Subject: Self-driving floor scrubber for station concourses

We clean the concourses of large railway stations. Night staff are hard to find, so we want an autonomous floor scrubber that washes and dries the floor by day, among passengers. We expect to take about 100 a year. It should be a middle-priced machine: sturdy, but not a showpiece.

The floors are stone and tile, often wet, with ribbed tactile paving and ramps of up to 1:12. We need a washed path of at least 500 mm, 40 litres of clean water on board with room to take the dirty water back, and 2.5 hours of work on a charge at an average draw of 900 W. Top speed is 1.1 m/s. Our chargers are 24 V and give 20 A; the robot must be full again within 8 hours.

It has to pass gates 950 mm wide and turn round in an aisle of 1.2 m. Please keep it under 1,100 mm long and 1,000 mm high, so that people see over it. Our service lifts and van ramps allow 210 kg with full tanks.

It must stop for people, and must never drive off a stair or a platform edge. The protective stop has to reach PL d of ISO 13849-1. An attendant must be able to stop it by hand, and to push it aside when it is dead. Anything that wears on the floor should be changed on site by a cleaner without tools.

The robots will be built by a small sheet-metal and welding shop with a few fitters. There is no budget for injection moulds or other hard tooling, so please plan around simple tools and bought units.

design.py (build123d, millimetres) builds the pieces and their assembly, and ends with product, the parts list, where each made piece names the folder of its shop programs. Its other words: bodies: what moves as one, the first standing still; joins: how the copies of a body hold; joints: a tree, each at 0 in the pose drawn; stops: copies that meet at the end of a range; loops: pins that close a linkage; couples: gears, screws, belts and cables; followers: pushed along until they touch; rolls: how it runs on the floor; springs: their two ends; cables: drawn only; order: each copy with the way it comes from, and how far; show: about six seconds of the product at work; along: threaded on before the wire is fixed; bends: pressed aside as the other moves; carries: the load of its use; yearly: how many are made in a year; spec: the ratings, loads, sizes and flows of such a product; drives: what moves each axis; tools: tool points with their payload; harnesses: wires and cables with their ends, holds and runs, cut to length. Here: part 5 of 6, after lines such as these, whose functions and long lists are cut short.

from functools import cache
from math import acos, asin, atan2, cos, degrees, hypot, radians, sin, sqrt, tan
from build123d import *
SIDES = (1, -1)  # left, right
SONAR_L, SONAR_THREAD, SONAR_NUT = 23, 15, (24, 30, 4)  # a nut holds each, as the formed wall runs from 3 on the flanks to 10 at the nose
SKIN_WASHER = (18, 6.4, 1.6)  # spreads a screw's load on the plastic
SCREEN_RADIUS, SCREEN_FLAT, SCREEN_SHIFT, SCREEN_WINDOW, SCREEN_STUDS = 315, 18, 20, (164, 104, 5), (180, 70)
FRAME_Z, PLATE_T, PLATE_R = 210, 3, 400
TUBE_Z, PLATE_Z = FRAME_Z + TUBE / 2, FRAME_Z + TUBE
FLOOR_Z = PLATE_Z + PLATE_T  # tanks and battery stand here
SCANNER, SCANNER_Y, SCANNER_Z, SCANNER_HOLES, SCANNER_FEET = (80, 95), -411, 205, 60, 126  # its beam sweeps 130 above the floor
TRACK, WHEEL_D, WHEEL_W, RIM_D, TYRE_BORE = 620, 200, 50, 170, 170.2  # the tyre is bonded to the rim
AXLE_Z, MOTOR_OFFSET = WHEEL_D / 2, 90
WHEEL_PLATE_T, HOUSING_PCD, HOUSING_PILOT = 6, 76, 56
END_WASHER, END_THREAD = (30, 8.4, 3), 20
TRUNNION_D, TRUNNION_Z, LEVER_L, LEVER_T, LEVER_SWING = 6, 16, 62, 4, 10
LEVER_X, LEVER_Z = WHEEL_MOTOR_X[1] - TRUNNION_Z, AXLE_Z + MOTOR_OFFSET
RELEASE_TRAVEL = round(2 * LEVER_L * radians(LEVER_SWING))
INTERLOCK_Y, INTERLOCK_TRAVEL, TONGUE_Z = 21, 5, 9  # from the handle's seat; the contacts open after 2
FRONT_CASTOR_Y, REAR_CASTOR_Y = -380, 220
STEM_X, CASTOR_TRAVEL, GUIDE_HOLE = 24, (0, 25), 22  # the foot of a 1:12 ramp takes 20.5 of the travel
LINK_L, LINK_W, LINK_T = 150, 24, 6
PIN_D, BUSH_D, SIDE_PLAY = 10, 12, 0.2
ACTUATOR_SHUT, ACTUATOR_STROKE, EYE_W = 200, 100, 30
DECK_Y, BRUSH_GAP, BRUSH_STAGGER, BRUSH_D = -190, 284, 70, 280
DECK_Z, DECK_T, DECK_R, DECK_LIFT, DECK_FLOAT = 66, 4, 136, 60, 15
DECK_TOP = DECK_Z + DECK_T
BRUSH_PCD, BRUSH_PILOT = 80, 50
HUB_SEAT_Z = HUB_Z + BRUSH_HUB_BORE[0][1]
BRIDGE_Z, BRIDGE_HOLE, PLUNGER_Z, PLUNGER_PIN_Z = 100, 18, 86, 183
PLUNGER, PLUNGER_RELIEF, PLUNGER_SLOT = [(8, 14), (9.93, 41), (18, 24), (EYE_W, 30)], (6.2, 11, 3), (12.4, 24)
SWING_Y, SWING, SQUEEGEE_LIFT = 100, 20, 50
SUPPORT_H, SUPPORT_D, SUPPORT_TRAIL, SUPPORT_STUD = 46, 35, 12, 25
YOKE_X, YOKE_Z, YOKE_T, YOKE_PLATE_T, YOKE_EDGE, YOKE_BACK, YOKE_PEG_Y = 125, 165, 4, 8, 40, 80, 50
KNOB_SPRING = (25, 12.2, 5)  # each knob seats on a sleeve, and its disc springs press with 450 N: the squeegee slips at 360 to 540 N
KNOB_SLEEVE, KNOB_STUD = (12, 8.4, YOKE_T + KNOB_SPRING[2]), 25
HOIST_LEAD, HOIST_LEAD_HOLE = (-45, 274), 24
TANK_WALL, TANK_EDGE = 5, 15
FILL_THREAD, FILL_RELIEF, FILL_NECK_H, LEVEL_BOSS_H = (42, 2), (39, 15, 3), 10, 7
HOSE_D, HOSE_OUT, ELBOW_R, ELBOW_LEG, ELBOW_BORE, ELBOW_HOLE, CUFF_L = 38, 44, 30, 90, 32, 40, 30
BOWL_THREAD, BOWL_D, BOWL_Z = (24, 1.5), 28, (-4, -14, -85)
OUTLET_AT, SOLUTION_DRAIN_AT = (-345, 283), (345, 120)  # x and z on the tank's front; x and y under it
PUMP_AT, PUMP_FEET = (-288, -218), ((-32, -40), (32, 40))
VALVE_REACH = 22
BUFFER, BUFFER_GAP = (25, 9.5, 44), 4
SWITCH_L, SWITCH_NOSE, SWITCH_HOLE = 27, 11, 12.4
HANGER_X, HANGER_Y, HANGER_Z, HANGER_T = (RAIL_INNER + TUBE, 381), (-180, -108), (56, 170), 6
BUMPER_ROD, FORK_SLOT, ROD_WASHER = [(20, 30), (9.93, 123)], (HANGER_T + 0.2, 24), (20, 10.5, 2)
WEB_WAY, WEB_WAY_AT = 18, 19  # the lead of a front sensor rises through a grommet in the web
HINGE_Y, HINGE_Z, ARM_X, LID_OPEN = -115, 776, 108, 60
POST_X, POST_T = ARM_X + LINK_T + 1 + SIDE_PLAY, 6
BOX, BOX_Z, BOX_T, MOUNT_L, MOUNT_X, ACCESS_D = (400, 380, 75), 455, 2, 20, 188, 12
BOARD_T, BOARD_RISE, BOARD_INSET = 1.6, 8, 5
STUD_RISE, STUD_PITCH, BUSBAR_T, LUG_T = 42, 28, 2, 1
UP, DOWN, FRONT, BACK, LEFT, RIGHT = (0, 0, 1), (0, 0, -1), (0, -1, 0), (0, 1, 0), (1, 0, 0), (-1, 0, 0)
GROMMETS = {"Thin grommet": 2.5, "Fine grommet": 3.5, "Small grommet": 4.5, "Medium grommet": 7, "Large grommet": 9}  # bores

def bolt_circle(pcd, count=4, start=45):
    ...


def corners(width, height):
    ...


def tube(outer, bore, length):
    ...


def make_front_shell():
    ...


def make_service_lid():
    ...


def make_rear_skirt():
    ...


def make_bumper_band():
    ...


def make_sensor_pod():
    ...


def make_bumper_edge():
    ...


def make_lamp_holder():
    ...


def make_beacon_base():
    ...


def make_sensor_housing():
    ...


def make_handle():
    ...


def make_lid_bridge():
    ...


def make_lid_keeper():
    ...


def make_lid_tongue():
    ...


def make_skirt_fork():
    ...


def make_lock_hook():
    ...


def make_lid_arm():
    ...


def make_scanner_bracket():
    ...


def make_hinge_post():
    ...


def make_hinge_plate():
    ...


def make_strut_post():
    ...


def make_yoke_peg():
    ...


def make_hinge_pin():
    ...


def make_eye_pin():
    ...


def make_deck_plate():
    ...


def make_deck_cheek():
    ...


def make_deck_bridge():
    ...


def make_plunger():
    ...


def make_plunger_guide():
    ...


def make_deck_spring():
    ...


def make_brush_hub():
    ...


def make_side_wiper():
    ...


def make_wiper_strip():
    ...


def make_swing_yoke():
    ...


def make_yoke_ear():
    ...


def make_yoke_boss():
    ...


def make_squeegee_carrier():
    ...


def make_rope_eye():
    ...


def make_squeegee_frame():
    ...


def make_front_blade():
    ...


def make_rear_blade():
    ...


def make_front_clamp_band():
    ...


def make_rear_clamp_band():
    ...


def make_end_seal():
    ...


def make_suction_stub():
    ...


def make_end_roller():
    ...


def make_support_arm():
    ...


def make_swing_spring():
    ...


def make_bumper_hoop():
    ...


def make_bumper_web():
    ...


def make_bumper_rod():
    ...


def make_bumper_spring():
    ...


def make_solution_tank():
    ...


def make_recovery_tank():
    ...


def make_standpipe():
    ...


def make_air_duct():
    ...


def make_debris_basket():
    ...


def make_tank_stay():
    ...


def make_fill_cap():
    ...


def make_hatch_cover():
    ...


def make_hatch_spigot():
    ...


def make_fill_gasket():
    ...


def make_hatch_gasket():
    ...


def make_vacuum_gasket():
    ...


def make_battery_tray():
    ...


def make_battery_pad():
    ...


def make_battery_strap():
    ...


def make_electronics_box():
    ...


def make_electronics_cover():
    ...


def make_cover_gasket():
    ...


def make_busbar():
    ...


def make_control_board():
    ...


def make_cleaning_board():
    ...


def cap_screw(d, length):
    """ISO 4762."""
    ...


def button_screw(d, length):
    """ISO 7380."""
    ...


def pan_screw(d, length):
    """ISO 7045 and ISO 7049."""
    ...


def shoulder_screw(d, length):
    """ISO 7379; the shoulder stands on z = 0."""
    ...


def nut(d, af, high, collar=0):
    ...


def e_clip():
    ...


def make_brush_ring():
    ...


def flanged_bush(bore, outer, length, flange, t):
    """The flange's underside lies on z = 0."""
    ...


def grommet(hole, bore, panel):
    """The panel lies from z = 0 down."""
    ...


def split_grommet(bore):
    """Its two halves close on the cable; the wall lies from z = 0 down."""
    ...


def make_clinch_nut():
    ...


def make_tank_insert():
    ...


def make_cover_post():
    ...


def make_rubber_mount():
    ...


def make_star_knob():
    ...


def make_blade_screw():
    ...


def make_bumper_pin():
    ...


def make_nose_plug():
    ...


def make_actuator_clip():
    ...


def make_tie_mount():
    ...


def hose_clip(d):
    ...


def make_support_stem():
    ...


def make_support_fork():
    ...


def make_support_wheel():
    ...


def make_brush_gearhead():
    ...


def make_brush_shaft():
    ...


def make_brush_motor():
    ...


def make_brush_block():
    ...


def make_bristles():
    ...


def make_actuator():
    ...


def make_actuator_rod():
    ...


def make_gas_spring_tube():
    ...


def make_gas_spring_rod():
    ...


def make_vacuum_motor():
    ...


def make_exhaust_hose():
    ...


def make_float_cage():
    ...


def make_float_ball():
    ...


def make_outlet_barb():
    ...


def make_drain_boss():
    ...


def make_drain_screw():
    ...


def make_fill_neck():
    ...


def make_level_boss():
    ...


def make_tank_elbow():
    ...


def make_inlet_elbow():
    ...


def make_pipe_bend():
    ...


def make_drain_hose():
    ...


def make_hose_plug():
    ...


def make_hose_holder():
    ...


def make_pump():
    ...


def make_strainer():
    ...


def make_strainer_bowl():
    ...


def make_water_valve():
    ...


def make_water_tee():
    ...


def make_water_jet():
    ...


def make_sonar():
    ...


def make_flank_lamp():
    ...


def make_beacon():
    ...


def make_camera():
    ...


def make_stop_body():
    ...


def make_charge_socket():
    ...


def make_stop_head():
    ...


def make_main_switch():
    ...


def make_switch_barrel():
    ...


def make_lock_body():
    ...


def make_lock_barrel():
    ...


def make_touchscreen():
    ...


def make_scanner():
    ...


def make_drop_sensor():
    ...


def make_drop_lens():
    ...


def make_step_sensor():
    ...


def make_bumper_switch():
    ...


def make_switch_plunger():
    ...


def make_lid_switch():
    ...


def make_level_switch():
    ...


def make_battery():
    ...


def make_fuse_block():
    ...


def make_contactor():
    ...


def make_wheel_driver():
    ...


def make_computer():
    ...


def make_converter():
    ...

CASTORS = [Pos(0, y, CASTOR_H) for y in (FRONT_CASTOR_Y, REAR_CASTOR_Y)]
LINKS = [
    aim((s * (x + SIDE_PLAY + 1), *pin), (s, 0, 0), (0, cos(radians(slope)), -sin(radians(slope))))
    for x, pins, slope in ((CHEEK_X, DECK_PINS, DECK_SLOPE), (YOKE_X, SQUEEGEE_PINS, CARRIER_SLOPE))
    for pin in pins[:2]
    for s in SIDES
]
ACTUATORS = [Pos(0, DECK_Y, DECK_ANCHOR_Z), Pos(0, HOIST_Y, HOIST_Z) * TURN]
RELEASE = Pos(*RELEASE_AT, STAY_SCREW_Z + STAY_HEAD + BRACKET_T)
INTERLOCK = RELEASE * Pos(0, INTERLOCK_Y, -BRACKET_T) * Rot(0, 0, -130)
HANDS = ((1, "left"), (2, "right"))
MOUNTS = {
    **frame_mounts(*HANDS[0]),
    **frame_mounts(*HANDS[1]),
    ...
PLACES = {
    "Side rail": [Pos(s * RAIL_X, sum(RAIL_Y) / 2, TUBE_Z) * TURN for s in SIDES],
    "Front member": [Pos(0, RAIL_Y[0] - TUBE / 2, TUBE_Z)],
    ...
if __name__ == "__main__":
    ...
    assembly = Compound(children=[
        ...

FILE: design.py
        *[place * make_eye_pin() for place in PLACES["Eye pin"]],  # Eye pin
        *[place * e_clip() for place in PLACES["Eye pin clip"]],  # Eye pin clip
        *[place * make_actuator() for place in PLACES["Actuator"]],  # Actuator
        *[place * make_actuator_rod() for place in PLACES["Actuator rod"]],  # Actuator rod
        *[place * make_actuator_clip() for place in PLACES["Actuator clip"]],  # Actuator clip
        *[place * cap_screw(5, 10) for place in PLACES["Clip screw"]],  # Clip screw
        *[place * make_deck_plate() for place in PLACES["Deck plate"]],  # Deck plate
        *[place * make_deck_cheek() for place in PLACES["Deck cheek"]],  # Deck cheek
        *[place * make_deck_bridge() for place in PLACES["Deck bridge"]],  # Deck bridge
        *[place * make_plunger_guide() for place in PLACES["Plunger guide"]],  # Plunger guide
        *[place * make_deck_spring() for place in PLACES["Deck spring"]],  # Deck spring
        *[place * make_plunger() for place in PLACES["Plunger"]],  # Plunger
        *[place * tube(*END_WASHER) for place in PLACES["Plunger washer"]],  # Plunger washer
        *[place * nut(8, 13, 6.8, 2.4) for place in PLACES["Plunger nut"]],  # Plunger nut
        *[place * make_brush_gearhead() for place in PLACES["Brush gearhead"]],  # Brush gearhead
        *[place * make_brush_shaft() for place in PLACES["Brush shaft"]],  # Brush shaft
        *[place * make_brush_motor() for place in PLACES["Brush motor"]],  # Brush motor
        *[place * button_screw(8, 16) for place in PLACES["Brush motor screw"]],  # Brush motor screw
        *[place * make_brush_hub() for place in PLACES["Brush hub"]],  # Brush hub
        *[place * button_screw(8, 16) for place in PLACES["Hub screw"]],  # Hub screw
        *[place * make_brush_ring() for place in PLACES["Brush ring"]],  # Brush ring
        *[place * make_brush_block() for place in PLACES["Brush block"]],  # Brush block
        *[place * make_bristles() for place in PLACES["Bristles"]],  # Bristles
        *[place * make_side_wiper() for place in PLACES["Side wiper"]],  # Side wiper
        *[place * make_wiper_strip() for place in PLACES["Wiper strip"]],  # Wiper strip
        *[place * button_screw(4, 10) for place in PLACES["Wiper screw"]],  # Wiper screw
        *[place * make_water_tee() for place in PLACES["Water tee"]],  # Water tee
        *[place * make_water_jet() for place in PLACES["Water jet"]],  # Water jet
        *[place * make_swing_yoke() for place in PLACES["Swing yoke"]],  # Swing yoke
        *[place * make_yoke_ear() for place in PLACES["Yoke ear"]],  # Yoke ear
        *[place * make_yoke_boss() for place in PLACES["Yoke boss"]],  # Yoke boss
        *[place * make_yoke_peg() for place in PLACES["Yoke peg"]],  # Yoke peg
        *[place * flanged_bush(20, 23, 16.5, 30, 1.5) for place in PLACES["Yoke bush"]],  # Yoke bush
        *[place * make_swing_spring() for place in PLACES["Swing spring"]],  # Swing spring
        *[place * make_squeegee_carrier() for place in PLACES["Squeegee carrier"]],  # Squeegee carrier
        *[place * make_rope_eye() for place in PLACES["Rope eye"]],  # Rope eye
        *[place * make_squeegee_frame() for place in PLACES["Squeegee frame"]],  # Squeegee frame
        *[place * make_front_blade() for place in PLACES["Front blade"]],  # Front blade
        *[place * make_rear_blade() for place in PLACES["Rear blade"]],  # Rear blade
        *[place * make_front_clamp_band() for place in PLACES["Front clamp band"]],  # Front clamp band
        *[place * make_rear_clamp_band() for place in PLACES["Rear clamp band"]],  # Rear clamp band
        *[place * make_blade_screw() for place in PLACES["Blade screw"]],  # Blade screw
        *[place * make_end_seal() for place in PLACES["End seal"]],  # End seal
        *[place * make_suction_stub() for place in PLACES["Suction stub"]],  # Suction stub
        *[place * make_end_roller() for place in PLACES["End roller"]],  # End roller
        *[place * shoulder_screw(10, 30) for place in PLACES["Roller screw"]],  # Roller screw
        *[place * make_support_arm() for place in PLACES["Support arm"]],  # Support arm
        *[place * button_screw(6, 16) for place in PLACES["Support screw"]],  # Support screw
        *[place * make_support_stem() for place in PLACES["Support stem"]],  # Support stem
        *[place * make_support_fork() for place in PLACES["Support fork"]],  # Support fork
        *[place * make_support_wheel() for place in PLACES["Support wheel"]],  # Support wheel
        *[place * nut(8, 13, 6.8) for place in PLACES["Support nut"]],  # Support nut
        *[place * tube(*KNOB_SLEEVE) for place in PLACES["Knob sleeve"]],  # Knob sleeve
        *[place * tube(*KNOB_SPRING) for place in PLACES["Knob spring"]],  # Knob spring
        *[place * make_star_knob() for place in PLACES["Star knob"]],  # Star knob
        *[place * make_bumper_hoop() for place in PLACES["Bumper hoop"]],  # Bumper hoop
        *[place * make_bumper_web() for place in PLACES["Bumper web"]],  # Bumper web
        *[place * make_bumper_pin() for place in PLACES["Bumper pin"]],  # Bumper pin
        *[place * make_bumper_rod() for place in PLACES["Bumper rod"]],  # Bumper rod
        *[place * tube(*BUFFER) for place in PLACES["Bumper buffer"]],  # Bumper buffer
        *[place * e_clip() for place in PLACES["Rod clip"]],  # Rod clip
        *[place * tube(*ROD_WASHER) for place in PLACES["Rod washer"]],  # Rod washer
        *[place * flanged_bush(PIN_D, BUSH_D, 7, 18, 1) for place in PLACES["Rod bush"]],  # Rod bush
        *[place * make_bumper_spring() for place in PLACES["Bumper spring"]],  # Bumper spring
        *[place * make_bumper_switch() for place in PLACES["Bumper switch"]],  # Bumper switch
        *[place * make_switch_plunger() for place in PLACES["Switch plunger"]],  # Switch plunger
        *[place * nut(12, 15, 4) for place in PLACES["Switch nut"]],  # Switch nut
        *[place * make_drop_sensor() for place in PLACES["Drop sensor"]],  # Drop sensor
        *[place * make_drop_lens() for place in PLACES["Drop lens"]],  # Drop lens
        *[place * cap_screw(3, 12) for place in PLACES["Drop sensor screw"]],  # Drop sensor screw
        *[place * make_step_sensor() for place in PLACES["Step sensor"]],  # Step sensor
        *[place * cap_screw(3, 16) for place in PLACES["Step sensor screw"]],  # Step sensor screw
        *[place * make_bumper_band() for place in PLACES["Bumper band"]],  # Bumper band
        *[place * make_sensor_pod() for place in PLACES["Sensor pod"]],  # Sensor pod
        *[place * make_bumper_edge() for place in PLACES["Bumper edge"]],  # Bumper edge
        *[place * button_screw(4, 10) for place in PLACES["Band screw"]],  # Band screw
        *[place * make_scanner() for place in PLACES["Scanner"]],  # Scanner
        *[place * make_scanner_bracket() for place in PLACES["Scanner bracket"]],  # Scanner bracket
        *[place * cap_screw(4, 8) for place in PLACES["Scanner screw"]],  # Scanner screw
        *[place * make_battery_tray() for place in PLACES["Battery tray"]],  # Battery tray
        *[place * make_battery() for place in PLACES["Battery"]],  # Battery
        *[place * make_battery_strap() for place in PLACES["Battery strap"]],  # Battery strap
        *[place * make_battery_pad() for place in PLACES["Battery pad"]],  # Battery pad
        *[place * cap_screw(6, 16) for place in PLACES["Strap bolt"]],  # Strap bolt
        *[place * nut(6, 10, 5.2, 1.8) for place in PLACES["Strap nut"]],  # Strap nut
        *[place * make_solution_tank() for place in PLACES["Solution tank"]],  # Solution tank
        *[place * make_tank_insert() for place in PLACES["Tank insert"]],  # Tank insert
        *[place * tube(*SKIN_WASHER) for place in PLACES["Tank washer"]],  # Tank washer
        *[place * cap_screw(6, 16) for place in PLACES["Tank bolt"]],  # Tank bolt
        *[place * make_fill_neck() for place in PLACES["Fill neck"]],  # Fill neck
        *[place * make_fill_gasket() for place in PLACES["Fill gasket"]],  # Fill gasket
        *[place * make_fill_cap() for place in PLACES["Fill cap"]],  # Fill cap
        *[place * make_drain_boss() for place in PLACES["Drain boss"]],  # Drain boss
        *[place * make_drain_screw() for place in PLACES["Drain screw"]],  # Drain screw
        *[place * make_level_boss() for place in PLACES["Level boss"]],  # Level boss
        *[place * make_level_switch() for place in PLACES["Level switch"]],  # Level switch
        *[place * make_outlet_barb() for place in PLACES["Outlet barb"]],  # Outlet barb
        *[place * tube(15, 9.5, 44) for place in PLACES["Feed hose"]],  # Feed hose
        *[place * hose_clip(15) for place in PLACES["Feed hose clip"]],  # Feed hose clip
        *[place * make_strainer() for place in PLACES["Strainer"]],  # Strainer
        *[place * make_strainer_bowl() for place in PLACES["Strainer bowl"]],  # Strainer bowl
        *[place * make_pump() for place in PLACES["Pump"]],  # Pump
        *[place * cap_screw(5, 16) for place in PLACES["Pump screw"]],  # Pump screw
        *[place * nut(5, 8, 4.7, 1.5) for place in PLACES["Pump nut"]],  # Pump nut
        *[place * make_water_valve() for place in PLACES["Water valve"]],  # Water valve
        *[place * make_recovery_tank() for place in PLACES["Recovery tank"]],  # Recovery tank
        *[place * make_standpipe() for place in PLACES["Standpipe"]],  # Standpipe
        *[place * make_pipe_bend() for place in PLACES["Pipe bend"]],  # Pipe bend
        *[place * make_air_duct() for place in PLACES["Air duct"]],  # Air duct
        *[place * make_float_cage() for place in PLACES["Float cage"]],  # Float cage
        *[place * make_float_ball() for place in PLACES["Float ball"]],  # Float ball
        *[place * make_vacuum_gasket() for place in PLACES["Vacuum gasket"]],  # Vacuum gasket
        *[place * make_vacuum_motor() for place in PLACES["Vacuum motor"]],  # Vacuum motor
        *[place * cap_screw(6, 12) for place in PLACES["Vacuum screw"]],  # Vacuum screw
        *[place * make_exhaust_hose() for place in PLACES["Exhaust hose"]],  # Exhaust hose
        *[place * make_tank_stay() for place in PLACES["Tank stay"]],  # Tank stay
        *[place * make_tank_elbow() for place in PLACES["Tank elbow"]],  # Tank elbow
        *[place * make_inlet_elbow() for place in PLACES["Inlet elbow"]],  # Inlet elbow
        *[place * make_debris_basket() for place in PLACES["Debris basket"]],  # Debris basket
        *[place * make_drain_hose() for place in PLACES["Drain hose"]],  # Drain hose
        *[place * make_hose_plug() for place in PLACES["Hose plug"]],  # Hose plug
        *[place * make_hose_holder() for place in PLACES["Hose holder"]],  # Hose holder
        *[place * button_screw(6, 16) for place in PLACES["Holder screw"]],  # Holder screw
        *[place * hose_clip(HOSE_OUT) for place in PLACES["Hose clip"]],  # Hose clip
        *[place * make_hatch_gasket() for place in PLACES["Hatch gasket"]],  # Hatch gasket
        *[place * make_hatch_cover() for place in PLACES["Hatch cover"]],  # Hatch cover
        *[place * make_hatch_spigot() for place in PLACES["Hatch spigot"]],  # Hatch spigot
        *[place * make_rubber_mount() for place in PLACES["Rubber mount"]],  # Rubber mount
        *[place * cap_screw(6, 8) for place in PLACES["Mount bolt"]],  # Mount bolt
        *[place * cap_screw(6, 8) for place in PLACES["Box screw"]],  # Box screw
        *[place * make_electronics_box() for place in PLACES["Electronics box"]],  # Electronics box
        *[place * make_clinch_nut() for place in PLACES["Clinch nut"]],  # Clinch nut
        *[place * tube(4.2, 3, BOARD_RISE + BOX_T) for place in PLACES["Board standoff"]],  # Board standoff
        *[place * split_grommet(15) for place in PLACES["Entry grommet"]],  # Entry grommet
        *[place * split_grommet(GROMMETS["Thin grommet"]) for place in PLACES["Thin grommet"]],  # Thin grommet
        *[place * split_grommet(GROMMETS["Fine grommet"]) for place in PLACES["Fine grommet"]],  # Fine grommet
        *[place * split_grommet(GROMMETS["Small grommet"]) for place in PLACES["Small grommet"]],  # Small grommet
        *[place * split_grommet(GROMMETS["Medium grommet"]) for place in PLACES["Medium grommet"]],  # Medium grommet
        *[place * split_grommet(GROMMETS["Large grommet"]) for place in PLACES["Large grommet"]],  # Large grommet
        *[place * make_control_board() for place in PLACES["Control board"]],  # Control board
        *[place * make_cleaning_board() for place in PLACES["Cleaning board"]],  # Cleaning board
        *[place * pan_screw(3, 6) for place in PLACES["Board screw"]],  # Board screw
        *[place * make_fuse_block() for place in PLACES["Fuse block"]],  # Fuse block
        *[place * make_contactor() for place in PLACES["Contactor"]],  # Contactor
        *[place * make_wheel_driver() for place in PLACES["Wheel driver"]],  # Wheel driver
        *[place * make_computer() for place in PLACES["Computer"]],  # Computer
        *[place * make_converter() for place in PLACES["Converter"]],  # Converter
        *[place * cap_screw(4, 8) for place in PLACES["Unit screw"]],  # Unit screw
        *[place * make_busbar() for place in PLACES["Busbar"]],  # Busbar
        *[place * nut(6, 10, 5.2) for place in PLACES["Stud nut"]],  # Stud nut
        *[place * make_cover_post() for place in PLACES["Cover post"]],  # Cover post
        *[place * make_electronics_cover() for place in PLACES["Electronics cover"]],  # Electronics cover
        *[place * make_cover_gasket() for place in PLACES["Cover gasket"]],  # Cover gasket
        *[place * cap_screw(4, 8) for place in PLACES["Cover screw"]],  # Cover screw
        *[place * make_hinge_plate() for place in PLACES["Hinge plate"]],  # Hinge plate
        *[place * make_hinge_post() for place in PLACES["Hinge post"]],  # Hinge post
        *[place * make_strut_post() for place in PLACES["Strut post"]],  # Strut post
        *[place * cap_screw(6, 50) for place in PLACES["Hinge bolt"]],  # Hinge bolt
        *[place * nut(6, 10, 5.2, 1.8) for place in PLACES["Hinge nut"]],  # Hinge nut
        *[place * make_hinge_pin() for place in PLACES["Hinge pin"]],  # Hinge pin
        *[place * e_clip() for place in PLACES["Hinge pin clip"]],  # Hinge pin clip
        *[place * make_lid_switch() for place in PLACES["Lid switch"]],  # Lid switch
        *[place * make_gas_spring_tube() for place in PLACES["Gas spring tube"]],  # Gas spring tube
        *[place * make_gas_spring_rod() for place in PLACES["Gas spring rod"]],  # Gas spring rod
        *[place * cap_screw(6, 16) for place in PLACES["Lid stop"]],  # Lid stop
        *[place * nut(6, 10, 5.2, 1.8) for place in PLACES["Lid stop nut"]],  # Lid stop nut
        *[place * shoulder_screw(6, 6.5) for place in PLACES["Strut screw"]],  # Strut screw
        *[place * make_service_lid() for place in PLACES["Service lid"]],  # Service lid
        *[place * make_lid_bridge() for place in PLACES["Lid bridge"]],  # Lid bridge
        *[place * make_lid_arm() for place in PLACES["Lid arm"]],  # Lid arm
        *[place * flanged_bush(PIN_D, BUSH_D, 7, 18, 1) for place in PLACES["Arm bush"]],  # Arm bush
        *[place * pan_screw(4.8, 19) for place in PLACES["Arm screw"]],  # Arm screw
        *[place * make_handle() for place in PLACES["Handle"]],  # Handle
        *[place * pan_screw(4.8, 19) for place in PLACES["Handle screw"]],  # Handle screw
        *[place * make_stop_body() for place in PLACES["Stop body"]],  # Stop body
        *[place * make_stop_head() for place in PLACES["Stop head"]],  # Stop head
        *[place * nut(22, 27, 6) for place in PLACES["Stop nut"]],  # Stop nut
        *[place * make_touchscreen() for place in PLACES["Touchscreen"]],  # Touchscreen
        *[place * nut(4, 7, 3.2) for place in PLACES["Screen nut"]],  # Screen nut
        *[place * make_rear_skirt() for place in PLACES["Rear skirt"]],  # Rear skirt
        *[place * tube(*SKIN_WASHER) for place in PLACES["Skirt washer"]],  # Skirt washer
        *[place * button_screw(6, 16) for place in PLACES["Skirt screw"]],  # Skirt screw
        *[place * make_front_shell() for place in PLACES["Front shell"]],  # Front shell
        *[place * tube(*SKIN_WASHER) for place in PLACES["Flank washer"]],  # Flank washer
        *[place * button_screw(6, 16) for place in PLACES["Flank screw"]],  # Flank screw
        *[place * button_screw(4, 16) for place in PLACES["Shell screw"]],  # Shell screw
        *[place * make_sonar() for place in PLACES["Sonar"]],  # Sonar
        *[place * nut(*SONAR_NUT) for place in PLACES["Sonar nut"]],  # Sonar nut
        *[place * make_nose_plug() for place in PLACES["Nose plug"]],  # Nose plug
        *[place * make_lamp_holder() for place in PLACES["Lamp holder"]],  # Lamp holder
        *[place * make_flank_lamp() for place in PLACES["Flank lamp"]],  # Flank lamp
        *[place * nut(10, 14, 4) for place in PLACES["Lamp nut"]],  # Lamp nut
        *[place * make_beacon_base() for place in PLACES["Beacon base"]],  # Beacon base
        *[place * make_beacon() for place in PLACES["Beacon"]],  # Beacon
        *[place * make_sensor_housing() for place in PLACES["Sensor housing"]],  # Sensor housing
        *[place * make_camera() for place in PLACES["Camera"]],  # Camera
        *[place * pan_screw(4.2, 16) for place in PLACES["Crown screw"]],  # Crown screw
        *[place * nut(12, 15, 4) for place in PLACES["Crown nut"]],  # Crown nut
        *[place * make_charge_socket() for place in PLACES["Charge socket"]],  # Charge socket
        *[place * make_main_switch() for place in PLACES["Main switch"]],  # Main switch
        *[place * make_switch_barrel() for place in PLACES["Switch barrel"]],  # Switch barrel
        *[place * make_lock_body() for place in PLACES["Lock body"]],  # Lock body
        *[place * make_lock_barrel() for place in PLACES["Lock barrel"]],  # Lock barrel
        *[place * make_lock_hook() for place in PLACES["Lock hook"]],  # Lock hook
        *[place * button_screw(5, 8) for place in PLACES["Hook screw"]],  # Hook screw
        *[place * make_lid_keeper() for place in PLACES["Lid keeper"]],  # Lid keeper
        *[place * make_lid_tongue() for place in PLACES["Lid tongue"]],  # Lid tongue
        *[place * make_skirt_fork() for place in PLACES["Skirt fork"]],  # Skirt fork
        *[place * nut(22, 27, 6) for place in PLACES["Skirt nut"]],  # Skirt nut
        *[place * grommet(HOIST_LEAD_HOLE, 18, PLATE_T) for place in PLACES["Plate grommet"]],  # Plate grommet
        *[place * grommet(WEB_WAY, 14, HANGER_T) for place in PLACES["Web grommet"]],  # Web grommet
        *[place * make_tie_mount() for place in PLACES["Tie mount"]],  # Tie mount
    ])


# ================================================================ The product


def each(*pieces):
    """All copies of these pieces."""
    return [f"{piece}-{k + 1}" for piece in pieces for k in range(len(PLACES[piece]))]


def some(piece, *numbers):
    return [f"{piece}-{n}" for n in numbers]


def mounts_on(*hosts):
    """The tie mounts on these pieces."""
    return [copy for copy, (host, _) in zip(each("Tie mount"), MOUNTS.values()) if host.startswith(hosts)]


def place_of(copy):
    piece, _, number = copy.rpartition("-")
    return PLACES[piece][int(number) - 1]


def point(place, x=0, y=0, z=0):
    return [round(v, 3) for v in (place * Pos(x, y, z)).position]


def way(place, x=0, y=0, z=1):
    return [round(v, 6) for v in (place * Pos(x, y, z)).position - place.position]


def made(material, finish, *names, **more):
    return {name: {"folder": name.lower().replace(" ", "_"), "material": material, "finish": finish, **more} for name in names}


def standard(designation, *names, **more):
    return {name: {"bought": designation, **more} for name in names}


def unit(title, material, *parts, **more):
    """A bought unit; each part is (name, finish, grams)."""
    return {name: {"bought": title, "material": material, "finish": finish, "grams": grams, **more} for name, finish, grams in parts}


def thread(male, d, pitch, start, end, places=((0, 0),)):
    return [{"male": male, "d": d, "pitch": pitch, "from": [*p, start], "to": [*p, end]} for p in places]


def cross_thread(male, start, end, z=0):
    return [{"male": male, "d": 12, "pitch": 1.5, "from": [start, 0, z], "to": [end, 0, z]}]


GREEN, WHITE, STAINLESS = "#159068 paint", "#e9eaec paint", "stainless steel 304"
FRAME = ("Side rail", "Front member", "Middle member", "Swing member", "Rear member", "Frame plate", "Mast post", "Mast bar", "Bar sleeve", "Castor sleeve", "Swing stop", "Wheel plate", "Nose cheek", "Nose plate", "Shell strip",
         "Shell bracket", "Skirt stay", "Release tab", "Step bracket", "Drop bracket", "Bumper hanger", "Actuator lug", "Hoist post", "Castor shoe", "Hinge plate", "Hinge post", "Strut post",
         "Hanger stay", "Ejector finger", "Ejector arm", "Vacuum shelf", "Scanner bracket", "Bumper hoop", "Deck plate", "Deck cheek", "Deck bridge", "Battery tray", "Battery strap")

# Fasteners are stainless; a screw in metal that has no lock nut is set with medium threadlocker. The blades' thumb screws go in dry, and the rubber under them keeps them tight.
pieces = {
    **made("ABS", GREEN, "Front shell", "Service lid"),
    **made("ABS", WHITE, "Rear skirt", "Bumper band"),
    **made("PA12", "black plastic", "Beacon base", "Sensor housing", "Handle", "Lid bridge", "Lid keeper", "Lid tongue", "Skirt fork", "Debris basket"),
    **made("PA12", GREEN, "Lamp holder"),
    **made("PA12", WHITE, "Sensor pod"),
    **made("mild steel S235", "#22252a paint", *FRAME),
    **made("structural steel S355", "#22252a paint", "Bumper web"),
    **made(STAINLESS, "stainless steel", "Swing pin", "Frame peg", "Yoke peg", "Castor stem", "Link", "Wiper strip", "Swing yoke", "Yoke ear", "Yoke boss",
           "Squeegee carrier", "Rope eye", "Front clamp band", "Rear clamp band", "Support arm", "Lock hook"),
    **made("stainless steel 303", "stainless steel", "Long pin", "Short pin", "Hinge pin", "Eye pin", "Plunger", "Bumper rod"),
    **made("steel C45", "zinc steel", "Axle"),
    **made("aluminium 6061-T6", "aluminium", "Bearing housing", "Wheel hub", "Brush hub", "Squeegee frame", "Suction stub"),
    **made("aluminium 7075-T6", "aluminium", "Lid arm"),
    **made("aluminium 5052-H32", "aluminium", "Electronics box", "Electronics cover"),
    **made("acetal (POM)", "black plastic", "Castor guide", "Plunger guide", "End roller"),
    **made("ABS", "black plastic", "Fill cap"),
    **made("acrylic", "clear", "Hatch cover", "Hatch spigot"),
    **made("HDPE", "#d9dde0 plastic", "Solution tank"),
    **made("HDPE", "#6f777d plastic", "Recovery tank", "Standpipe", "Air duct", "Tank stay"),
    **made("rubber NR", "#8e2a26 rubber", "Front blade", "Rear blade"),
    **made("rubber EPDM", "black rubber", "Side wiper", "Bumper edge", "End seal"),
    **made("foam", "black rubber", "Fill gasket", "Hatch gasket", "Vacuum gasket", "Cover gasket", "Battery pad"),
    **made(STAINLESS, "stainless steel", "Deck spring", "Swing spring", "Bumper spring", "Castor spring"),
    **made("copper", "copper", "Busbar"),
    **made("FR4", "green", "Control board", "Cleaning board"),
    **standard("ISO4762 M8x30", "Housing bolt"),
    **standard("ISO4762 M8x20", "End screw"),
    **standard("ISO4762 M6x50", "Hinge bolt"),
    **standard("ISO4762 M6x16", "Strap bolt", "Tank bolt", "Lid stop"),
    **standard("ISO4762 M6x12", "Vacuum screw"),
    **standard("ISO4762 M6x8", "Box screw", "Mount bolt"),
    **standard("ISO4762 M5x16", "Pump screw"),
    **standard("ISO4762 M5x10", "Clip screw"),
    **standard("ISO7380 M5x8", "Hook screw"),
    **standard("ISO4762 M4x8", "Unit screw", "Cover screw", "Scanner screw"),
    **standard("ISO4762 M3x16", "Step sensor screw"),
    **standard("ISO4762 M3x12", "Drop sensor screw"),
    **standard("ISO7380 M8x16", "Brush motor screw", "Hub screw"),
    **standard("ISO7380 M8x12", "Castor screw"),
    **standard("ISO7380 M6x16", "Skirt screw", "Flank screw", finish=WHITE),
    **standard("ISO7380 M6x16", "Support screw", "Holder screw"),
    **standard("ISO7380 M4x10", "Wiper screw"),

    **standard("ISO7380 M4x10", "Band screw", finish=WHITE),
    **standard("ISO7380 M4x16", "Shell screw", finish=WHITE),
    **standard("ISO7045 M3x6", "Board screw"),
    **standard("TAPPING 4.8x19", "Handle screw", "Arm screw"),
    **standard("TAPPING 4.2x16", "Crown screw"),
    **standard("ISO7040 M8", "Plunger nut"),
    **standard("ISO7040 M6", "Strap nut", "Hinge nut", "Lid stop nut"),
    **standard("ISO7040 M5", "Pump nut"),
    **standard("ISO4032 M8", "Support nut"),
    **standard("ISO4032 M6", "Stud nut"),
    **standard("ISO4032 M4", "Screen nut"),
    **standard("ISO7089 M10", "Rod washer"),
    **standard("DIN6799 8", "Long pin clip", "Short pin clip", "Hinge pin clip", "Eye pin clip", "Rod clip"),
    **standard("CLINCH M4", "Clinch nut"),
    **standard("STANDOFF M3x10", "Board standoff"),
    **standard("BEARING 6204", "Bearing outer ring", "Bearing inner ring"),
    **unit("rotary shaft seal 25 x 47 x 7, type AS", "rubber NBR", ("Shaft seal", "black rubber", 14)),
    **unit("shaft circlip DIN 471 20 x 1.2, groove 19 x 1.3", "spring steel", ("Axle circlip", "blackened steel", 1.3)),
    **unit("parallel key DIN6885 A 6 x 6 x 20", "steel C45", ("Key", "steel", 5)),
    **unit("large washer 6.4 x 18 x 1.6, stainless, painted", STAINLESS, ("Skirt washer", WHITE, 2.8), ("Flank washer", WHITE, 2.8)),
    **unit("large washer 6.4 x 18 x 1.6, stainless", STAINLESS, ("Tank washer", "stainless steel", 2.8)),
    **unit("shaft end washer 8.4 x 30 x 3, stainless", STAINLESS, ("End washer", "stainless steel", 15), ("Plunger washer", "stainless steel", 15)),
    **unit("flanged plain bush 10 x 12 x 7, flange 18, plastic", "PA6", *[(name, "dark grey plastic", 0.6) for name in ("Link bush", "Arm bush")]),
    **unit("flanged composite bush 10 x 12 x 7, flange 18, PTFE-lined", "bronze and PTFE", ("Rod bush", "bronze", 3)),
    **unit("quick-release pin 6 mm with a sprung ball, grip 20, folding ring 20, stainless", STAINLESS, ("Bumper pin", "stainless steel", 9)),
    **unit("hollow polyurethane rubber buffer 25 x 9.5 x 44, 80 Shore A, 2.5 kN at 16 mm", "TPU", ("Bumper buffer", "#b8452c rubber", 22)),
    **unit("turnbuckle link M6, 150 +/- 10 between bushed eyes 10 x 7, two lock nuts, stainless", STAINLESS, ("Pitch link", "stainless steel", 85)),
    **unit("push-in rubber plug for a 12 mm hole, flat head 16, panel 2 to 10", "rubber EPDM", ("Nose plug", "#159068 rubber", 1.3)),
    **unit("flanged plain bush 20 x 23 x 16.5, flange 30, plastic", "PA6", ("Yoke bush", "dark grey plastic", 3)),
    **unit("round wire spring clip, 42.5 outside, wire 2.5, stainless", "stainless spring steel 301", ("Brush ring", "stainless steel", 4.5), flexible=True),
    **unit("P-clip 34 mm, M5, stainless", STAINLESS, ("Actuator clip", "stainless steel", 22)),
    **unit("worm drive hose clip 32-50, stainless", STAINLESS, ("Hose clip", "stainless steel", 17)),
    **unit("worm drive hose clip 10-16, stainless", STAINLESS, ("Feed hose clip", "stainless steel", 9)),
    **unit("star knob 40, M8x25 stud, DIN 6336", "PA6", ("Star knob", "black plastic", 32)),
    **unit("knurled thumb screw M5 x 16, head 20, 11.5 high, stainless", STAINLESS, ("Blade screw", "stainless steel", 17)),
    **unit("spacer sleeve 8.4 x 12 x 9, stainless", STAINLESS, ("Knob sleeve", "stainless steel", 4)),
    **unit("four disc spring washers DIN 2093 C 25 in series, stainless, 6.4 free, 450 N at 5", "stainless spring steel 301", ("Knob spring", "stainless steel", 8)),
    **unit("spin-weld plug with a moulded-in blind M6 brass nut", "HDPE", ("Tank insert", "white plastic", 8)),
    **unit("hexagon standoff M4 x 73, male-female", "aluminium", ("Cover post", "aluminium", 11)),
    **unit("rubber buffer mount 20 x 20 M6, two tapped holes", "steel and rubber", ("Rubber mount", "black rubber", 18)),
    **{name: unit(f"split cable grommet, {bore} mm bore, for a 20 mm hole in 2 mm sheet, IP54", "rubber EPDM", (name, "black rubber", 2))[name] for name, bore in {**GROMMETS, "Entry grommet": 15}.items()},
    **unit("weld-in tank elbow with a long tail for 38 mm hose", "HDPE", ("Tank elbow", "white plastic", 44)),
    **unit("weld-in tank elbow for 38 mm hose, with a grooved inner spout", "HDPE", ("Inlet elbow", "white plastic", 62)),
    **unit("butt-fusion pipe bend 50 x 3, 90 degrees", "HDPE", ("Pipe bend", "#6f777d plastic", 24)),
    **unit("spin-weld filler neck M42x2", "HDPE", ("Fill neck", "white plastic", 16)),
    **unit("spin-weld boss with a moulded-in M10x1 brass thread", "HDPE", ("Level boss", "white plastic", 8)),
    **unit("panel nut M12x1", "brass", ("Switch nut", "nickel", 3), ("Crown nut", "nickel", 3)),
    **unit("panel nut M10x1", "brass", ("Lamp nut", "nickel", 2)),
    **unit("panel nut M22x1.5", "PA6", ("Stop nut", "grey plastic", 3), ("Skirt nut", "grey plastic", 3)),
    **unit("panel nut M24x1.5", "PA6", ("Sonar nut", "grey plastic", 2)),
    **unit("open cable grommet, 18 mm bore, for a 24 mm hole in 3 mm sheet", "rubber EPDM", ("Plate grommet", "black rubber", 3)),
    **unit("open cable grommet, 14 mm bore, for an 18 mm hole in 6 mm plate", "rubber EPDM", ("Web grommet", "black rubber", 2)),
    **unit("self-adhesive cable tie mount 19 x 19", "PA6", ("Tie mount", "white plastic", 0.9)),
    **unit("Bowden pull control M12x1 with a spring-return T-handle that doesn't turn and a switch tongue, stroke 22, 850 long", "zinc", ("Release body", "nickel", 22), ("Release handle", "red plastic", 30)),
    **unit("key switch for a 22.3 mm hole, off and on, 24 V 6 A, IP65", "zinc", ("Main switch", "black plastic", 35), ("Switch barrel", "chrome", 12)),
    **unit("quarter-turn key lock for a 22.3 mm hole, square drive, IP65", "zinc", ("Lock body", "black plastic", 40), ("Lock barrel", "chrome", 20)),
    **unit("panel charge socket for a 22.3 mm hole, 2 poles, 30 V 25 A, IP67, with leads, and a pilot contact that the plug opens", "PA6", ("Charge socket", "black plastic", 25)),
    **unit("dc gear motor 24 V 200 W, hollow-shaft flat gearbox 26:1, 105 rpm, 14 N m, spring-applied brake with hand release, 500-line encoder, IP65", "aluminium and steel",
           ("Wheel gearhead", "dark grey paint", 1500), ("Wheel output", "steel", 450), ("Wheel motor", "black paint", 2200), ("Wheel brake", "dark grey paint", 650), ("Brake lever", "zinc steel", 35), ("Wheel encoder", "black plastic", 60)),
    **unit("polyurethane tyre 200 x 50, primed for bonding to a 170 mm rim, grooved", "TPU", ("Tyre", "dark grey rubber", 520)),
    **unit("stainless swivel castor, top plate 77 x 67, 75 x 28 polyurethane, 100 kg", STAINLESS, ("Castor plate", "stainless steel", 170), ("Castor fork", "stainless steel", 210), ("Castor wheel", "dark grey rubber", 110)),
    **unit("stainless swivel castor, stem M8 x 25, 35 x 14 polyurethane, 25 kg", STAINLESS, ("Support stem", "stainless steel", 18), ("Support fork", "stainless steel", 30), ("Support wheel", "dark grey rubber", 15)),
    **unit("planetary dc gear motor 24 V 300 W, 15:1, 200 rpm, 12 N m, sealed output", "aluminium and steel", ("Brush gearhead", "black paint", 1100), ("Brush shaft", "stainless steel", 600), ("Brush motor", "black paint", 2700)),
    **unit("disc scrubbing brush 280, nylon bristles, water groove, 48 mm hexagon socket", "PP", ("Brush block", "black plastic", 600), ("Bristles", "#2b2f36 plastic", 300)),
    **unit(f"electric linear actuator 24 V 3 A, 750 N at 15 mm/s, 200 N at 25 mm/s, stroke {ACTUATOR_STROKE}, self-locking, end switches, Hall sensor, IP66", "aluminium and stainless steel", ("Actuator", "aluminium", 700), ("Actuator rod", "chrome", 200)),
    **unit("gas spring with eyes 6/15, stroke 60, length 185, 150 N", "steel", ("Gas spring tube", "black paint", 53), ("Gas spring rod", "chrome", 27)),
    **unit("shoulder screw 6 x 6.5, M5, stainless", STAINLESS, ("Strut screw", "stainless steel", 5)),
    **unit("shoulder screw 10 x 30, M8, ISO 7379, stainless", STAINLESS, ("Roller screw", "stainless steel", 33)),
    **unit("bypass vacuum motor 24 V 400 W", "aluminium", ("Vacuum motor", "aluminium", 2300)),
    **unit("ball float shut-off with riser and mesh filter, 50 mm ball, for 50 mm pipe", "PP", ("Float cage", "black plastic", 110), ("Float ball", "white plastic", 25)),
    **unit("diaphragm pump 24 V 24 W, 2 l/min", "PP", ("Pump", "black plastic", 650)),
    **unit("angle strainer head, M12x1.5, hose 10 mm, with an inlet that shuts as the bowl comes off", "PP", ("Strainer", "white plastic", 35)),
    **unit("strainer bowl M24x1.5 with seal and 80 mesh screen", "PP", ("Strainer bowl", "white plastic", 28)),
    **unit("solenoid water valve 24 V 5 W, closed at rest, M12x1.5, push-in outlet for 8 mm tube", "PA6", ("Water valve", "dark grey plastic", 110)),
    **unit("push-in tee for 8, 6 and 6 mm tube, on a swivel stud M12x1.5, stainless", STAINLESS, ("Water tee", "stainless steel", 40)),
    **unit("push-in banjo jet M10x1 for 6 mm tube, 3 mm orifice, stainless", STAINLESS, ("Water jet", "stainless steel", 24)),
    **unit("spin-weld hose barb 10 mm", "HDPE", ("Outlet barb", "white plastic", 3)),
    **unit("spin-weld boss M20x1.5", "HDPE", ("Drain boss", "white plastic", 9)),
    **unit("winged drain plug M20x1.5 with seal", "PP", ("Drain screw", "black plastic", 9)),
    **unit("push-in plug with pull tab for 38 mm drain hose", "PP", ("Hose plug", "black plastic", 20)),
    **unit("snap-in pipe clip 44 mm with an M6 brass nut", "PP", ("Hose holder", "black plastic", 16)),
    **unit("EPDM hose 9.5 x 15, 44 long", "rubber EPDM", ("Feed hose", "black rubber", 6)),
    **unit("corrugated EPDM exhaust hose 37 x 44 with cuffs, 550 long", "rubber EPDM", ("Exhaust hose", "dark grey rubber", 235)),
    **unit("corrugated EPDM drain hose 37 x 44 with cuffs, 900 long", "rubber EPDM", ("Drain hose", "dark grey rubber", 380)),
    **unit("optical level switch M10x1 with seal, 5 V", "PPSU", ("Level switch", "black plastic", 8)),
    **unit("LiFePO4 battery 24 V 120 Ah with BMS protection and thermistor, 100 A fuse inside, leads to an SB50 plug, charge port fused 25 A and dead until a charger is sensed", "ABS", ("Battery", "#1f3350 plastic", 28000)),
    **unit("fuse block 32 V, 80 A bolt-down fuse and 5 A blade fuse", "PBT-GF30", ("Fuse block", "black plastic", 120)),
    **unit("dc contactor 100 A, coil 24 V 4 W with diode, mirror contact", "PBT-GF30", ("Contactor", "dark grey plastic", 330)),
    **unit("dual dc motor controller 24 V, 2 x 25 A, fused, with encoder inputs, CAN, a forward-inhibit input, and an enable input that feeds its brake outputs", "aluminium", ("Wheel driver", "black paint", 450)),
    **unit("fanless computer 12 V 20 W with CAN, Ethernet, USB and inertial unit", "aluminium", ("Computer", "dark grey paint", 620)),
    **unit("dc-dc converter 24 V to 12 V, 60 W", "aluminium", ("Converter", "aluminium", 110)),
    **unit("safety laser scanner, type 3, PL d, 270 degrees, 5 m protective field, 60 ms, two OSSD outputs, two field inputs, Ethernet, 24 V 6 W, IP65", "aluminium and PC", ("Scanner", "black plastic", 500)),
    **unit("ultrasonic range sensor 40 kHz, 12 V, LIN, barrel M24x1.5, panel 2 to 11", "PBT", ("Sonar", "black plastic", 20)),
    **unit("red-light drop sensor 24 V, 20 to 300 mm, NPN, on while it sees the floor, test input, M8 socket, IP67", "PBT", ("Drop sensor", "black plastic", 22), ("Drop lens", "#e3121f plastic", 2)),
    **unit("infrared laser time-of-flight sensor 24 V, 50 to 2500 mm, 5 ms, NPN, on while the floor lies in its window, test input, M8 socket, IP67", "PBT", ("Step sensor", "black plastic", 14)),
    **unit("plunger limit switch M12, 2 NC that open after 2 mm, 20 mm travel, M8 socket, IP67", STAINLESS, ("Bumper switch", "black plastic", 38), ("Switch plunger", "stainless steel", 12)),
    **unit("plunger limit switch M12, 2 NO, 6 mm travel, M8 socket, IP67", STAINLESS, ("Release switch", "black plastic", 38), ("Release plunger", "stainless steel", 7)),
    **unit("inductive proximity switch M12, 4 mm range on all metals, 24 V, NPN", "brass", ("Lid switch", "nickel", 20)),
    **unit("LED marker lamp 46 x 56, 24 V 1 W", "PC", ("Flank lamp", "#b98a84 plastic", 30)),
    **unit("LED beacon 70 mm, red, 24 V 2 W", "PC", ("Beacon", "#c8101c plastic", 70)),
    **unit("ball camera 36 mm, USB, 5 V 1 W", "ABS", ("Camera", "black plastic", 35)),
    **unit("low-profile emergency stop switch for a 22.3 mm hole, 30 mm latching mushroom, 2 NC 24 V 2 A", "PA6", ("Stop body", "black plastic", 35), ("Stop head", "red plastic", 10)),
    **unit("panel touchscreen 7 inch, 24 V 6 W, CAN, gasketed bezel", "PC", ("Touchscreen", "black plastic", 560)),
}

THREADS = {
    "Wheel gearhead": thread(False, 8, 1.25, 0, -18, bolt_circle(HOUSING_PCD)),
    "Brush gearhead": thread(False, 8, 1.25, 0, 16, bolt_circle(BRUSH_PCD)),
    "Brush shaft": thread(False, 8, 1.25, HUB_SEAT_Z + 1 - DECK_TOP, HUB_SEAT_Z + 1 - DECK_TOP + END_THREAD),
    "Support stem": thread(True, 8, 1.25, SUPPORT_STUD, 0),
    "Release body": thread(True, 12, 1, 0, -8),
    "Star knob": thread(True, 8, 1.25, 0, -KNOB_STUD),
    "Blade screw": thread(True, 5, 0.8, 0, -16),
    "Strut screw": thread(True, 5, 0.8, 0, -6),
    "Roller screw": thread(True, 8, 1.25, 0, -13),
    "Tank insert": thread(False, 6, 1, 0, 14),
    "Plunger": thread(True, 8, 1.25, 0, PLUNGER_RELIEF[1]),
    "Fill cap": thread(True, *FILL_THREAD, 0, FILL_RELIEF[1]),
    "Fill neck": thread(False, *FILL_THREAD, FILL_NECK_H, -TANK_WALL),
    "Level boss": thread(False, 10, 1, LEVEL_BOSS_H, -TANK_WALL),
    "Hose holder": thread(False, 6, 1, 0, 14),
    "Cover post": thread(True, 4, 0.7, 0, -6) + thread(False, 4, 0.7, BOX[2] - BOX_T, BOX[2] - BOX_T - 10),
    "Rubber mount": thread(False, 6, 1, 0, 7) + thread(False, 6, 1, MOUNT_L, MOUNT_L - 7),
    **dict.fromkeys(("Switch nut", "Crown nut"), thread(False, 12, 1, 0, 4)),
    "Lamp nut": thread(False, 10, 1, 0, 4),
    "Sonar": thread(True, SONAR_NUT[0], 1.5, 0, -SONAR_THREAD),
    "Sonar nut": thread(False, SONAR_NUT[0], 1.5, 0, SONAR_NUT[2]),
    **dict.fromkeys(("Stop nut", "Skirt nut"), thread(False, 22, 1.5, 0, 6)),
    **dict.fromkeys(("Stop body", "Charge socket", "Main switch", "Lock body"), thread(True, 22, 1.5, 0, -14)),
    "Lock barrel": thread(False, 5, 0.8, -23, -12),
    **dict.fromkeys(("Bumper switch", "Release switch"), thread(True, 12, 1, 0, SWITCH_NOSE)),
    "Lid switch": thread(True, 12, 1, 0, -POST_T),
    "Level switch": thread(True, 10, 1, 0, -12),
    "Flank lamp": thread(True, 10, 1, 0, -10),
    **dict.fromkeys(("Beacon", "Camera"), thread(True, 12, 1, 0, -10)),
    "Water tee": thread(True, 12, 1.5, 0, -7),
    "Water jet": thread(True, 10, 1, 0, -7),
    "Drain boss": thread(False, 20, 1.5, 18, 0),
    "Drain screw": thread(True, 20, 1.5, 0, -12),
    "Pump": cross_thread(False, 32, 22, OUTLET_AT[1] - FLOOR_Z) + cross_thread(False, -32, -22, OUTLET_AT[1] - FLOOR_Z),
    "Strainer": cross_thread(True, PUMP_AT[0] - 32 - OUTLET_AT[0], PUMP_AT[0] - 24 - OUTLET_AT[0]) + thread(False, *BOWL_THREAD, BOWL_Z[1], BOWL_Z[0]),
    "Strainer bowl": thread(True, *BOWL_THREAD, BOWL_Z[1], BOWL_Z[0]),
    "Water valve": cross_thread(True, -VALVE_REACH, -VALVE_REACH - 8),
    "Scanner": thread(False, 4, 0.7, 0, -8, [(s * SCANNER_HOLES / 2, 0) for s in SIDES]),
    "Touchscreen": thread(True, 4, 0.7, 0, -12, corners(*SCREEN_STUDS)),
    **dict.fromkeys(("Fuse block", "Contactor"), thread(True, 6, 1, STUD_RISE, STUD_RISE + 14, [(s * STUD_PITCH / 2, 0) for s in SIDES])),
}
for name, threads in THREADS.items():
    pieces[name]["threads"] = threads

LINK_NAMES = [f"{tool} link {level} {hand}" for tool in ("deck", "squeegee") for level in ("lower", "upper") for _, hand in HANDS]

bodies = {
    "frame": ["Frame plate-1"],
    **{f"{hand} wheel": [f"{p}-{n}" for p in ("Axle", "Wheel output", "Axle circlip", "Wheel hub", "Tyre", "End washer", "End screw")] + some("Key", 2 * n - 1, 2 * n) + some("Bearing inner ring", 2 * n - 1, 2 * n) for n, hand in HANDS},
    **{f"{hand} brake lever": [f"Brake lever-{n}"] for n, hand in HANDS},
    "brake release": ["Release handle-1"],
    "release switch": ["Release plunger-1"],
    "front castor": ["Castor fork-1"],
    "front castor wheel": ["Castor wheel-1"],
    "castor slide": ["Castor shoe-2", "Castor plate-2", *each("Castor stem"), *some("Castor screw", 5, 6, 7, 8), *some("End washer", 3, 4), *some("End screw", 3, 4)],
    "rear castor": ["Castor fork-2"],
    "rear castor wheel": ["Castor wheel-2"],
    **{name: [f"Link-{n}", *some("Link bush", 2 * n - 1, 2 * n)] for n, name in enumerate(LINK_NAMES[:6], 1)},
    **{name: [link] for name, link in zip(LINK_NAMES[6:], each("Pitch link"))},
    "deck": each("Deck plate", "Deck cheek", "Deck bridge", "Plunger guide", "Deck spring", "Brush gearhead", "Brush motor", "Brush motor screw", "Side wiper", "Wiper strip", "Wiper screw", "Water tee", "Water jet")
    + some("Long pin", 3, 4) + some("Long pin clip", 5, 6, 7, 8),
    "plunger": ["Plunger-1", "Plunger washer-1", "Plunger nut-1", "Eye pin-3", "Eye pin clip-3"],
    "deck actuator": ["Actuator-1"],
    "deck actuator rod": ["Actuator rod-1"],
    **{f"{hand} brush": [f"{p}-{n}" for p in ("Brush shaft", "Brush hub", "Brush ring", "Brush block", "Bristles")] + [f"End washer-{n + 5}", f"Hub screw-{n}"] for n, hand in HANDS},
    "yoke": each("Swing yoke", "Yoke ear", "Yoke boss", "Yoke peg", "Yoke bush") + some("Short pin", 1, 2, 3, 4) + some("Short pin clip", 1, 2, 3, 4),
    "squeegee": each("Squeegee carrier", "Rope eye", "Squeegee frame", "Front blade", "Rear blade", "Front clamp band", "Rear clamp band", "Blade screw", "End seal", "Suction stub", "Roller screw", "Star knob")
    + each("Knob sleeve", "Knob spring", "Support arm", "Support screw", "Support stem", "Support nut") + some("Short pin", 5, 6, 7, 8) + some("Short pin clip", 5, 6, 7, 8),
    **{f"{hand} roller": [f"End roller-{n}"] for n, hand in HANDS},
    **{f"{hand} support {part}": [f"Support {part}-{n}"] for n, hand in HANDS for part in ("fork", "wheel")},
    "squeegee actuator rod": ["Actuator rod-2"],
    "bumper": each("Bumper hoop", "Bumper web", "Web grommet", "Bumper pin", "Bumper rod", "Bumper buffer", "Rod clip", "Rod washer", "Bumper band", "Sensor pod", "Bumper edge", "Band screw")
    + some("Drop sensor", 1, 2) + some("Drop lens", 1, 2) + some("Drop sensor screw", 1, 2, 3, 4),
    "lid lock": each("Lock barrel", "Lock hook", "Hook screw"),
    "main switch": ["Switch barrel-1"],
    "lid": each("Service lid", "Lid bridge", "Lid keeper", "Lid tongue", "Lid arm", "Arm bush", "Arm screw", "Handle", "Handle screw", "Stop body", "Stop nut", "Touchscreen", "Screen nut") + ["Strut screw-2", *mounts_on("Service lid", "Lid bridge")],
    **{f"{hand} switch": [f"Switch plunger-{n}"] for n, hand in HANDS},
    "float": ["Float ball-1"],
    "stop button": ["Stop head-1"],
    "gas spring": ["Gas spring tube-1"],
    "gas spring rod": ["Gas spring rod-1"],
}


def join(kind, copy, others):
    return [[other, copy, kind] for other in others]


CROSS_MEMBERS = each("Front member", "Middle member", "Swing member", "Rear member")
joins = [
    # MIG fillet welds on the frame, TIG on stainless; the long seams of frame plate and shell strip are stitched
    *[j for rail in each("Side rail") for j in join("weld", rail, CROSS_MEMBERS)],
    *[j for n, _ in HANDS for j in join("weld", f"Side rail-{n}", [f"Wheel plate-{n}", f"Bumper hanger-{n}", f"Hanger stay-{n}"])],
    *[[f"Hanger stay-{n}", f"Bumper hanger-{n}", "weld"] for n, _ in HANDS],
    *join("weld", "Frame plate-1", each("Side rail", "Shell bracket", "Skirt stay", "Drop bracket", "Hoist post") + CROSS_MEMBERS[1:]),
    *[j for post in each("Mast post") for j in join("weld", post, each("Front member", "Mast bar"))],
    *join("weld", "Mast bar-2", each("Bar sleeve")),
    *[j for cheek in each("Nose cheek") for j in join("weld", cheek, ["Front member-1", "Castor shoe-1", "Nose plate-1"])],
    *join("weld", "Nose plate-1", each("Shell strip", "Step bracket")),
    ["Release tab-1", "Skirt stay-1", "weld"],
    *join("weld", "Mast bar-1", each("Actuator lug", "Vacuum shelf")),
    *join("weld", "Middle member-1", ["Ejector finger-1", "Ejector arm-2"]),
    *join("weld", "Front member-1", ["Ejector finger-2", "Ejector arm-1"]),
    *join("weld", "Swing member-1", each("Swing pin", "Swing stop")),
    *join("weld", "Rear member-1", each("Frame peg", "Castor sleeve")),
    *join("weld", "Hinge plate-1", each("Hinge post", "Strut post")),
    *join("weld", "Castor shoe-2", each("Castor stem")),
    *join("weld", "Deck plate-1", each("Deck cheek")),
    *join("weld", "Deck bridge-1", each("Deck cheek")),
    *join("weld", "Swing yoke-1", each("Yoke ear", "Yoke boss", "Yoke peg")),
    ["Rope eye-1", "Squeegee carrier-1", "weld"],
    *join("weld", "Bumper hoop-1", each("Bumper web")),
    # spin and hot-gas welds in polyethylene
    *join("weld", "Solution tank-1", each("Outlet barb", "Drain boss", "Fill neck") + some("Tank insert", 1, 2, 3, 4) + ["Level boss-1"]),
    *join("weld", "Recovery tank-1", each("Standpipe", "Air duct", "Tank stay", "Inlet elbow", "Tank elbow") + ["Level boss-2"]),
    *join("weld", "Pipe bend-1", each("Standpipe", "Air duct")),
    *[j for n, _ in HANDS for j in join("press", f"Bearing housing-{n}", [*some("Bearing outer ring", 2 * n - 1, 2 * n), f"Shaft seal-{n}"])],
    *[j for n, _ in HANDS for j in join("press", f"Axle-{n}", some("Bearing inner ring", 2 * n - 1, 2 * n))],
    *[[f"Tyre-{n}", f"Wheel hub-{n}", "glue"] for n, _ in HANDS],
    *[[bush, f"Link-{k // 2 + 1}", "press"] for k, bush in enumerate(each("Link bush"))],
    *[[bush, f"Bumper hanger-{k % 2 + 1}", "press"] for k, bush in enumerate(each("Rod bush"))],
    *[[f"Arm bush-{n}", f"Lid arm-{n}", "press"] for n, _ in HANDS],
    *join("press", "Yoke boss-1", each("Yoke bush")),
    *[[guide, f"Castor sleeve-{k % 2 + 1}", "press"] for k, guide in enumerate(each("Castor guide"))],
    ["Plunger guide-1", "Deck bridge-1", "press"],
    *[[f"Bumper buffer-{n}", f"Bumper rod-{n}", "press"] for n, _ in HANDS],
    ["Suction stub-1", "Squeegee frame-1", "press"],
    *join("press", "Feed hose-1", each("Outlet barb", "Strainer")),
    *join("press", "Drain hose-1", ["Tank elbow-1", "Hose plug-1"]),
    ["Exhaust hose-1", "Vacuum motor-1", "press"],
    *join("press", "Electronics box-1", each("Clinch nut", "Board standoff")),
    *join("clamp", "Feed hose-1", each("Feed hose clip")),
    ["Hose clip-2", "Drain hose-1", "clamp"],
    ["Hose clip-1", "Exhaust hose-1", "clamp"],
    ["Actuator clip-1", "Actuator-2", "clamp"],
    ["Float cage-1", "Air duct-1", "snap"],
    ["Debris basket-1", "Inlet elbow-1", "snap"],
    ["Exhaust hose-1", "Hose holder-2", "clamp"],
    ["Drain hose-1", "Hose holder-1", "snap"],
    *[[f"Bumper pin-{n}", f"Bumper rod-{n}", "snap"] for n, _ in HANDS],
    ["Nose plug-1", "Front shell-1", "press"],
    *[[f"{ring}-{n}", f"{shaft}-{n}", "snap"] for n, _ in HANDS for ring, shaft in (("Axle circlip", "Axle"), ("Brush ring", "Brush hub"), ("Brush block", "Brush ring"))],
    *join("glue", "Front shell-1", each("Lamp holder")),
    *[[copy, host, "glue"] for copy, (host, _) in zip(each("Tie mount"), MOUNTS.values())],
    *join("glue", "Service lid-1", each("Lid bridge", "Lid keeper", "Lid tongue")),
    ["Skirt fork-1", "Rear skirt-1", "glue"],
    *join("glue", "Squeegee frame-1", each("End seal")),
    *join("glue", "Battery strap-1", each("Battery pad")),
    *join("glue", "Bumper band-1", each("Bumper edge", "Sensor pod")),
    *join("glue", "Hatch cover-1", each("Hatch gasket", "Hatch spigot")),
    ["Cover gasket-1", "Electronics cover-1", "glue"],
    ["Fill gasket-1", "Fill cap-1", "glue"],
    ["Vacuum gasket-1", "Vacuum motor-1", "glue"],
    ["Recovery tank-1", "Solution tank-1", "rests"],  # on four locating cones
    ["Hatch gasket-1", "Recovery tank-1", "rests"],
]


def joint(name, kind, on, moves, at, axis, span=None, **more):
    return {"name": name, "type": kind, "on": on, "moves": moves, "at": list(at), "axis": list(axis), **({"range": list(span)} if span else {}), **more}


joints = [
    *[joint(f"{hand} wheel", "hinge", "frame", f"{hand} wheel", (s * TRACK / 2, 0, AXLE_Z), LEFT) for s, (_, hand) in zip(SIDES, HANDS)],
    *[joint(f"{hand} brake lever", "hinge", "frame", f"{hand} brake lever", (s * LEVER_X, 0, LEVER_Z), (0, 0, s), (0, LEVER_SWING)) for s, (_, hand) in zip(SIDES, HANDS)],
    joint("brake release", "slide", "frame", "brake release", point(RELEASE), UP, (0, RELEASE_TRAVEL), after={"lid lock": 90, "lid": LID_OPEN}, holds_by=each("Release handle", "Release body")),
    joint("release switch", "slide", "frame", "release switch", point(INTERLOCK), UP, (0, INTERLOCK_TRAVEL)),
    joint("castor springing", "slide", "frame", "castor slide", (0, REAR_CASTOR_Y, TUBE_Z), UP, CASTOR_TRAVEL),
    joint("front castor swivel", "hinge", "frame", "front castor", point(CASTORS[0]), UP),
    joint("rear castor swivel", "hinge", "castor slide", "rear castor", point(CASTORS[1]), UP),
    *[joint(f"{end} castor wheel", "hinge", f"{end} castor", f"{end} castor wheel", point(at), LEFT) for end, at in zip(("front", "rear"), PLACES["Castor wheel"])],
    joint("squeegee swing", "hinge", "frame", "yoke", (0, SWING_Y, YOKE_Z), UP, (-SWING, SWING)),
    *[joint(name, "hinge", "frame" if k < 4 else "yoke", name, point(LINKS[k]), LEFT) for k, name in enumerate(LINK_NAMES)],
    joint("deck pivot", "hinge", LINK_NAMES[0], "deck", point(LINKS[0], LINK_L), LEFT),
    joint("deck float", "slide", "deck", "plunger", (0, DECK_Y, BRIDGE_Z), DOWN, (0, DECK_FLOAT)),
    joint("deck actuator pivot", "hinge", "frame", "deck actuator", point(ACTUATORS[0]), LEFT),
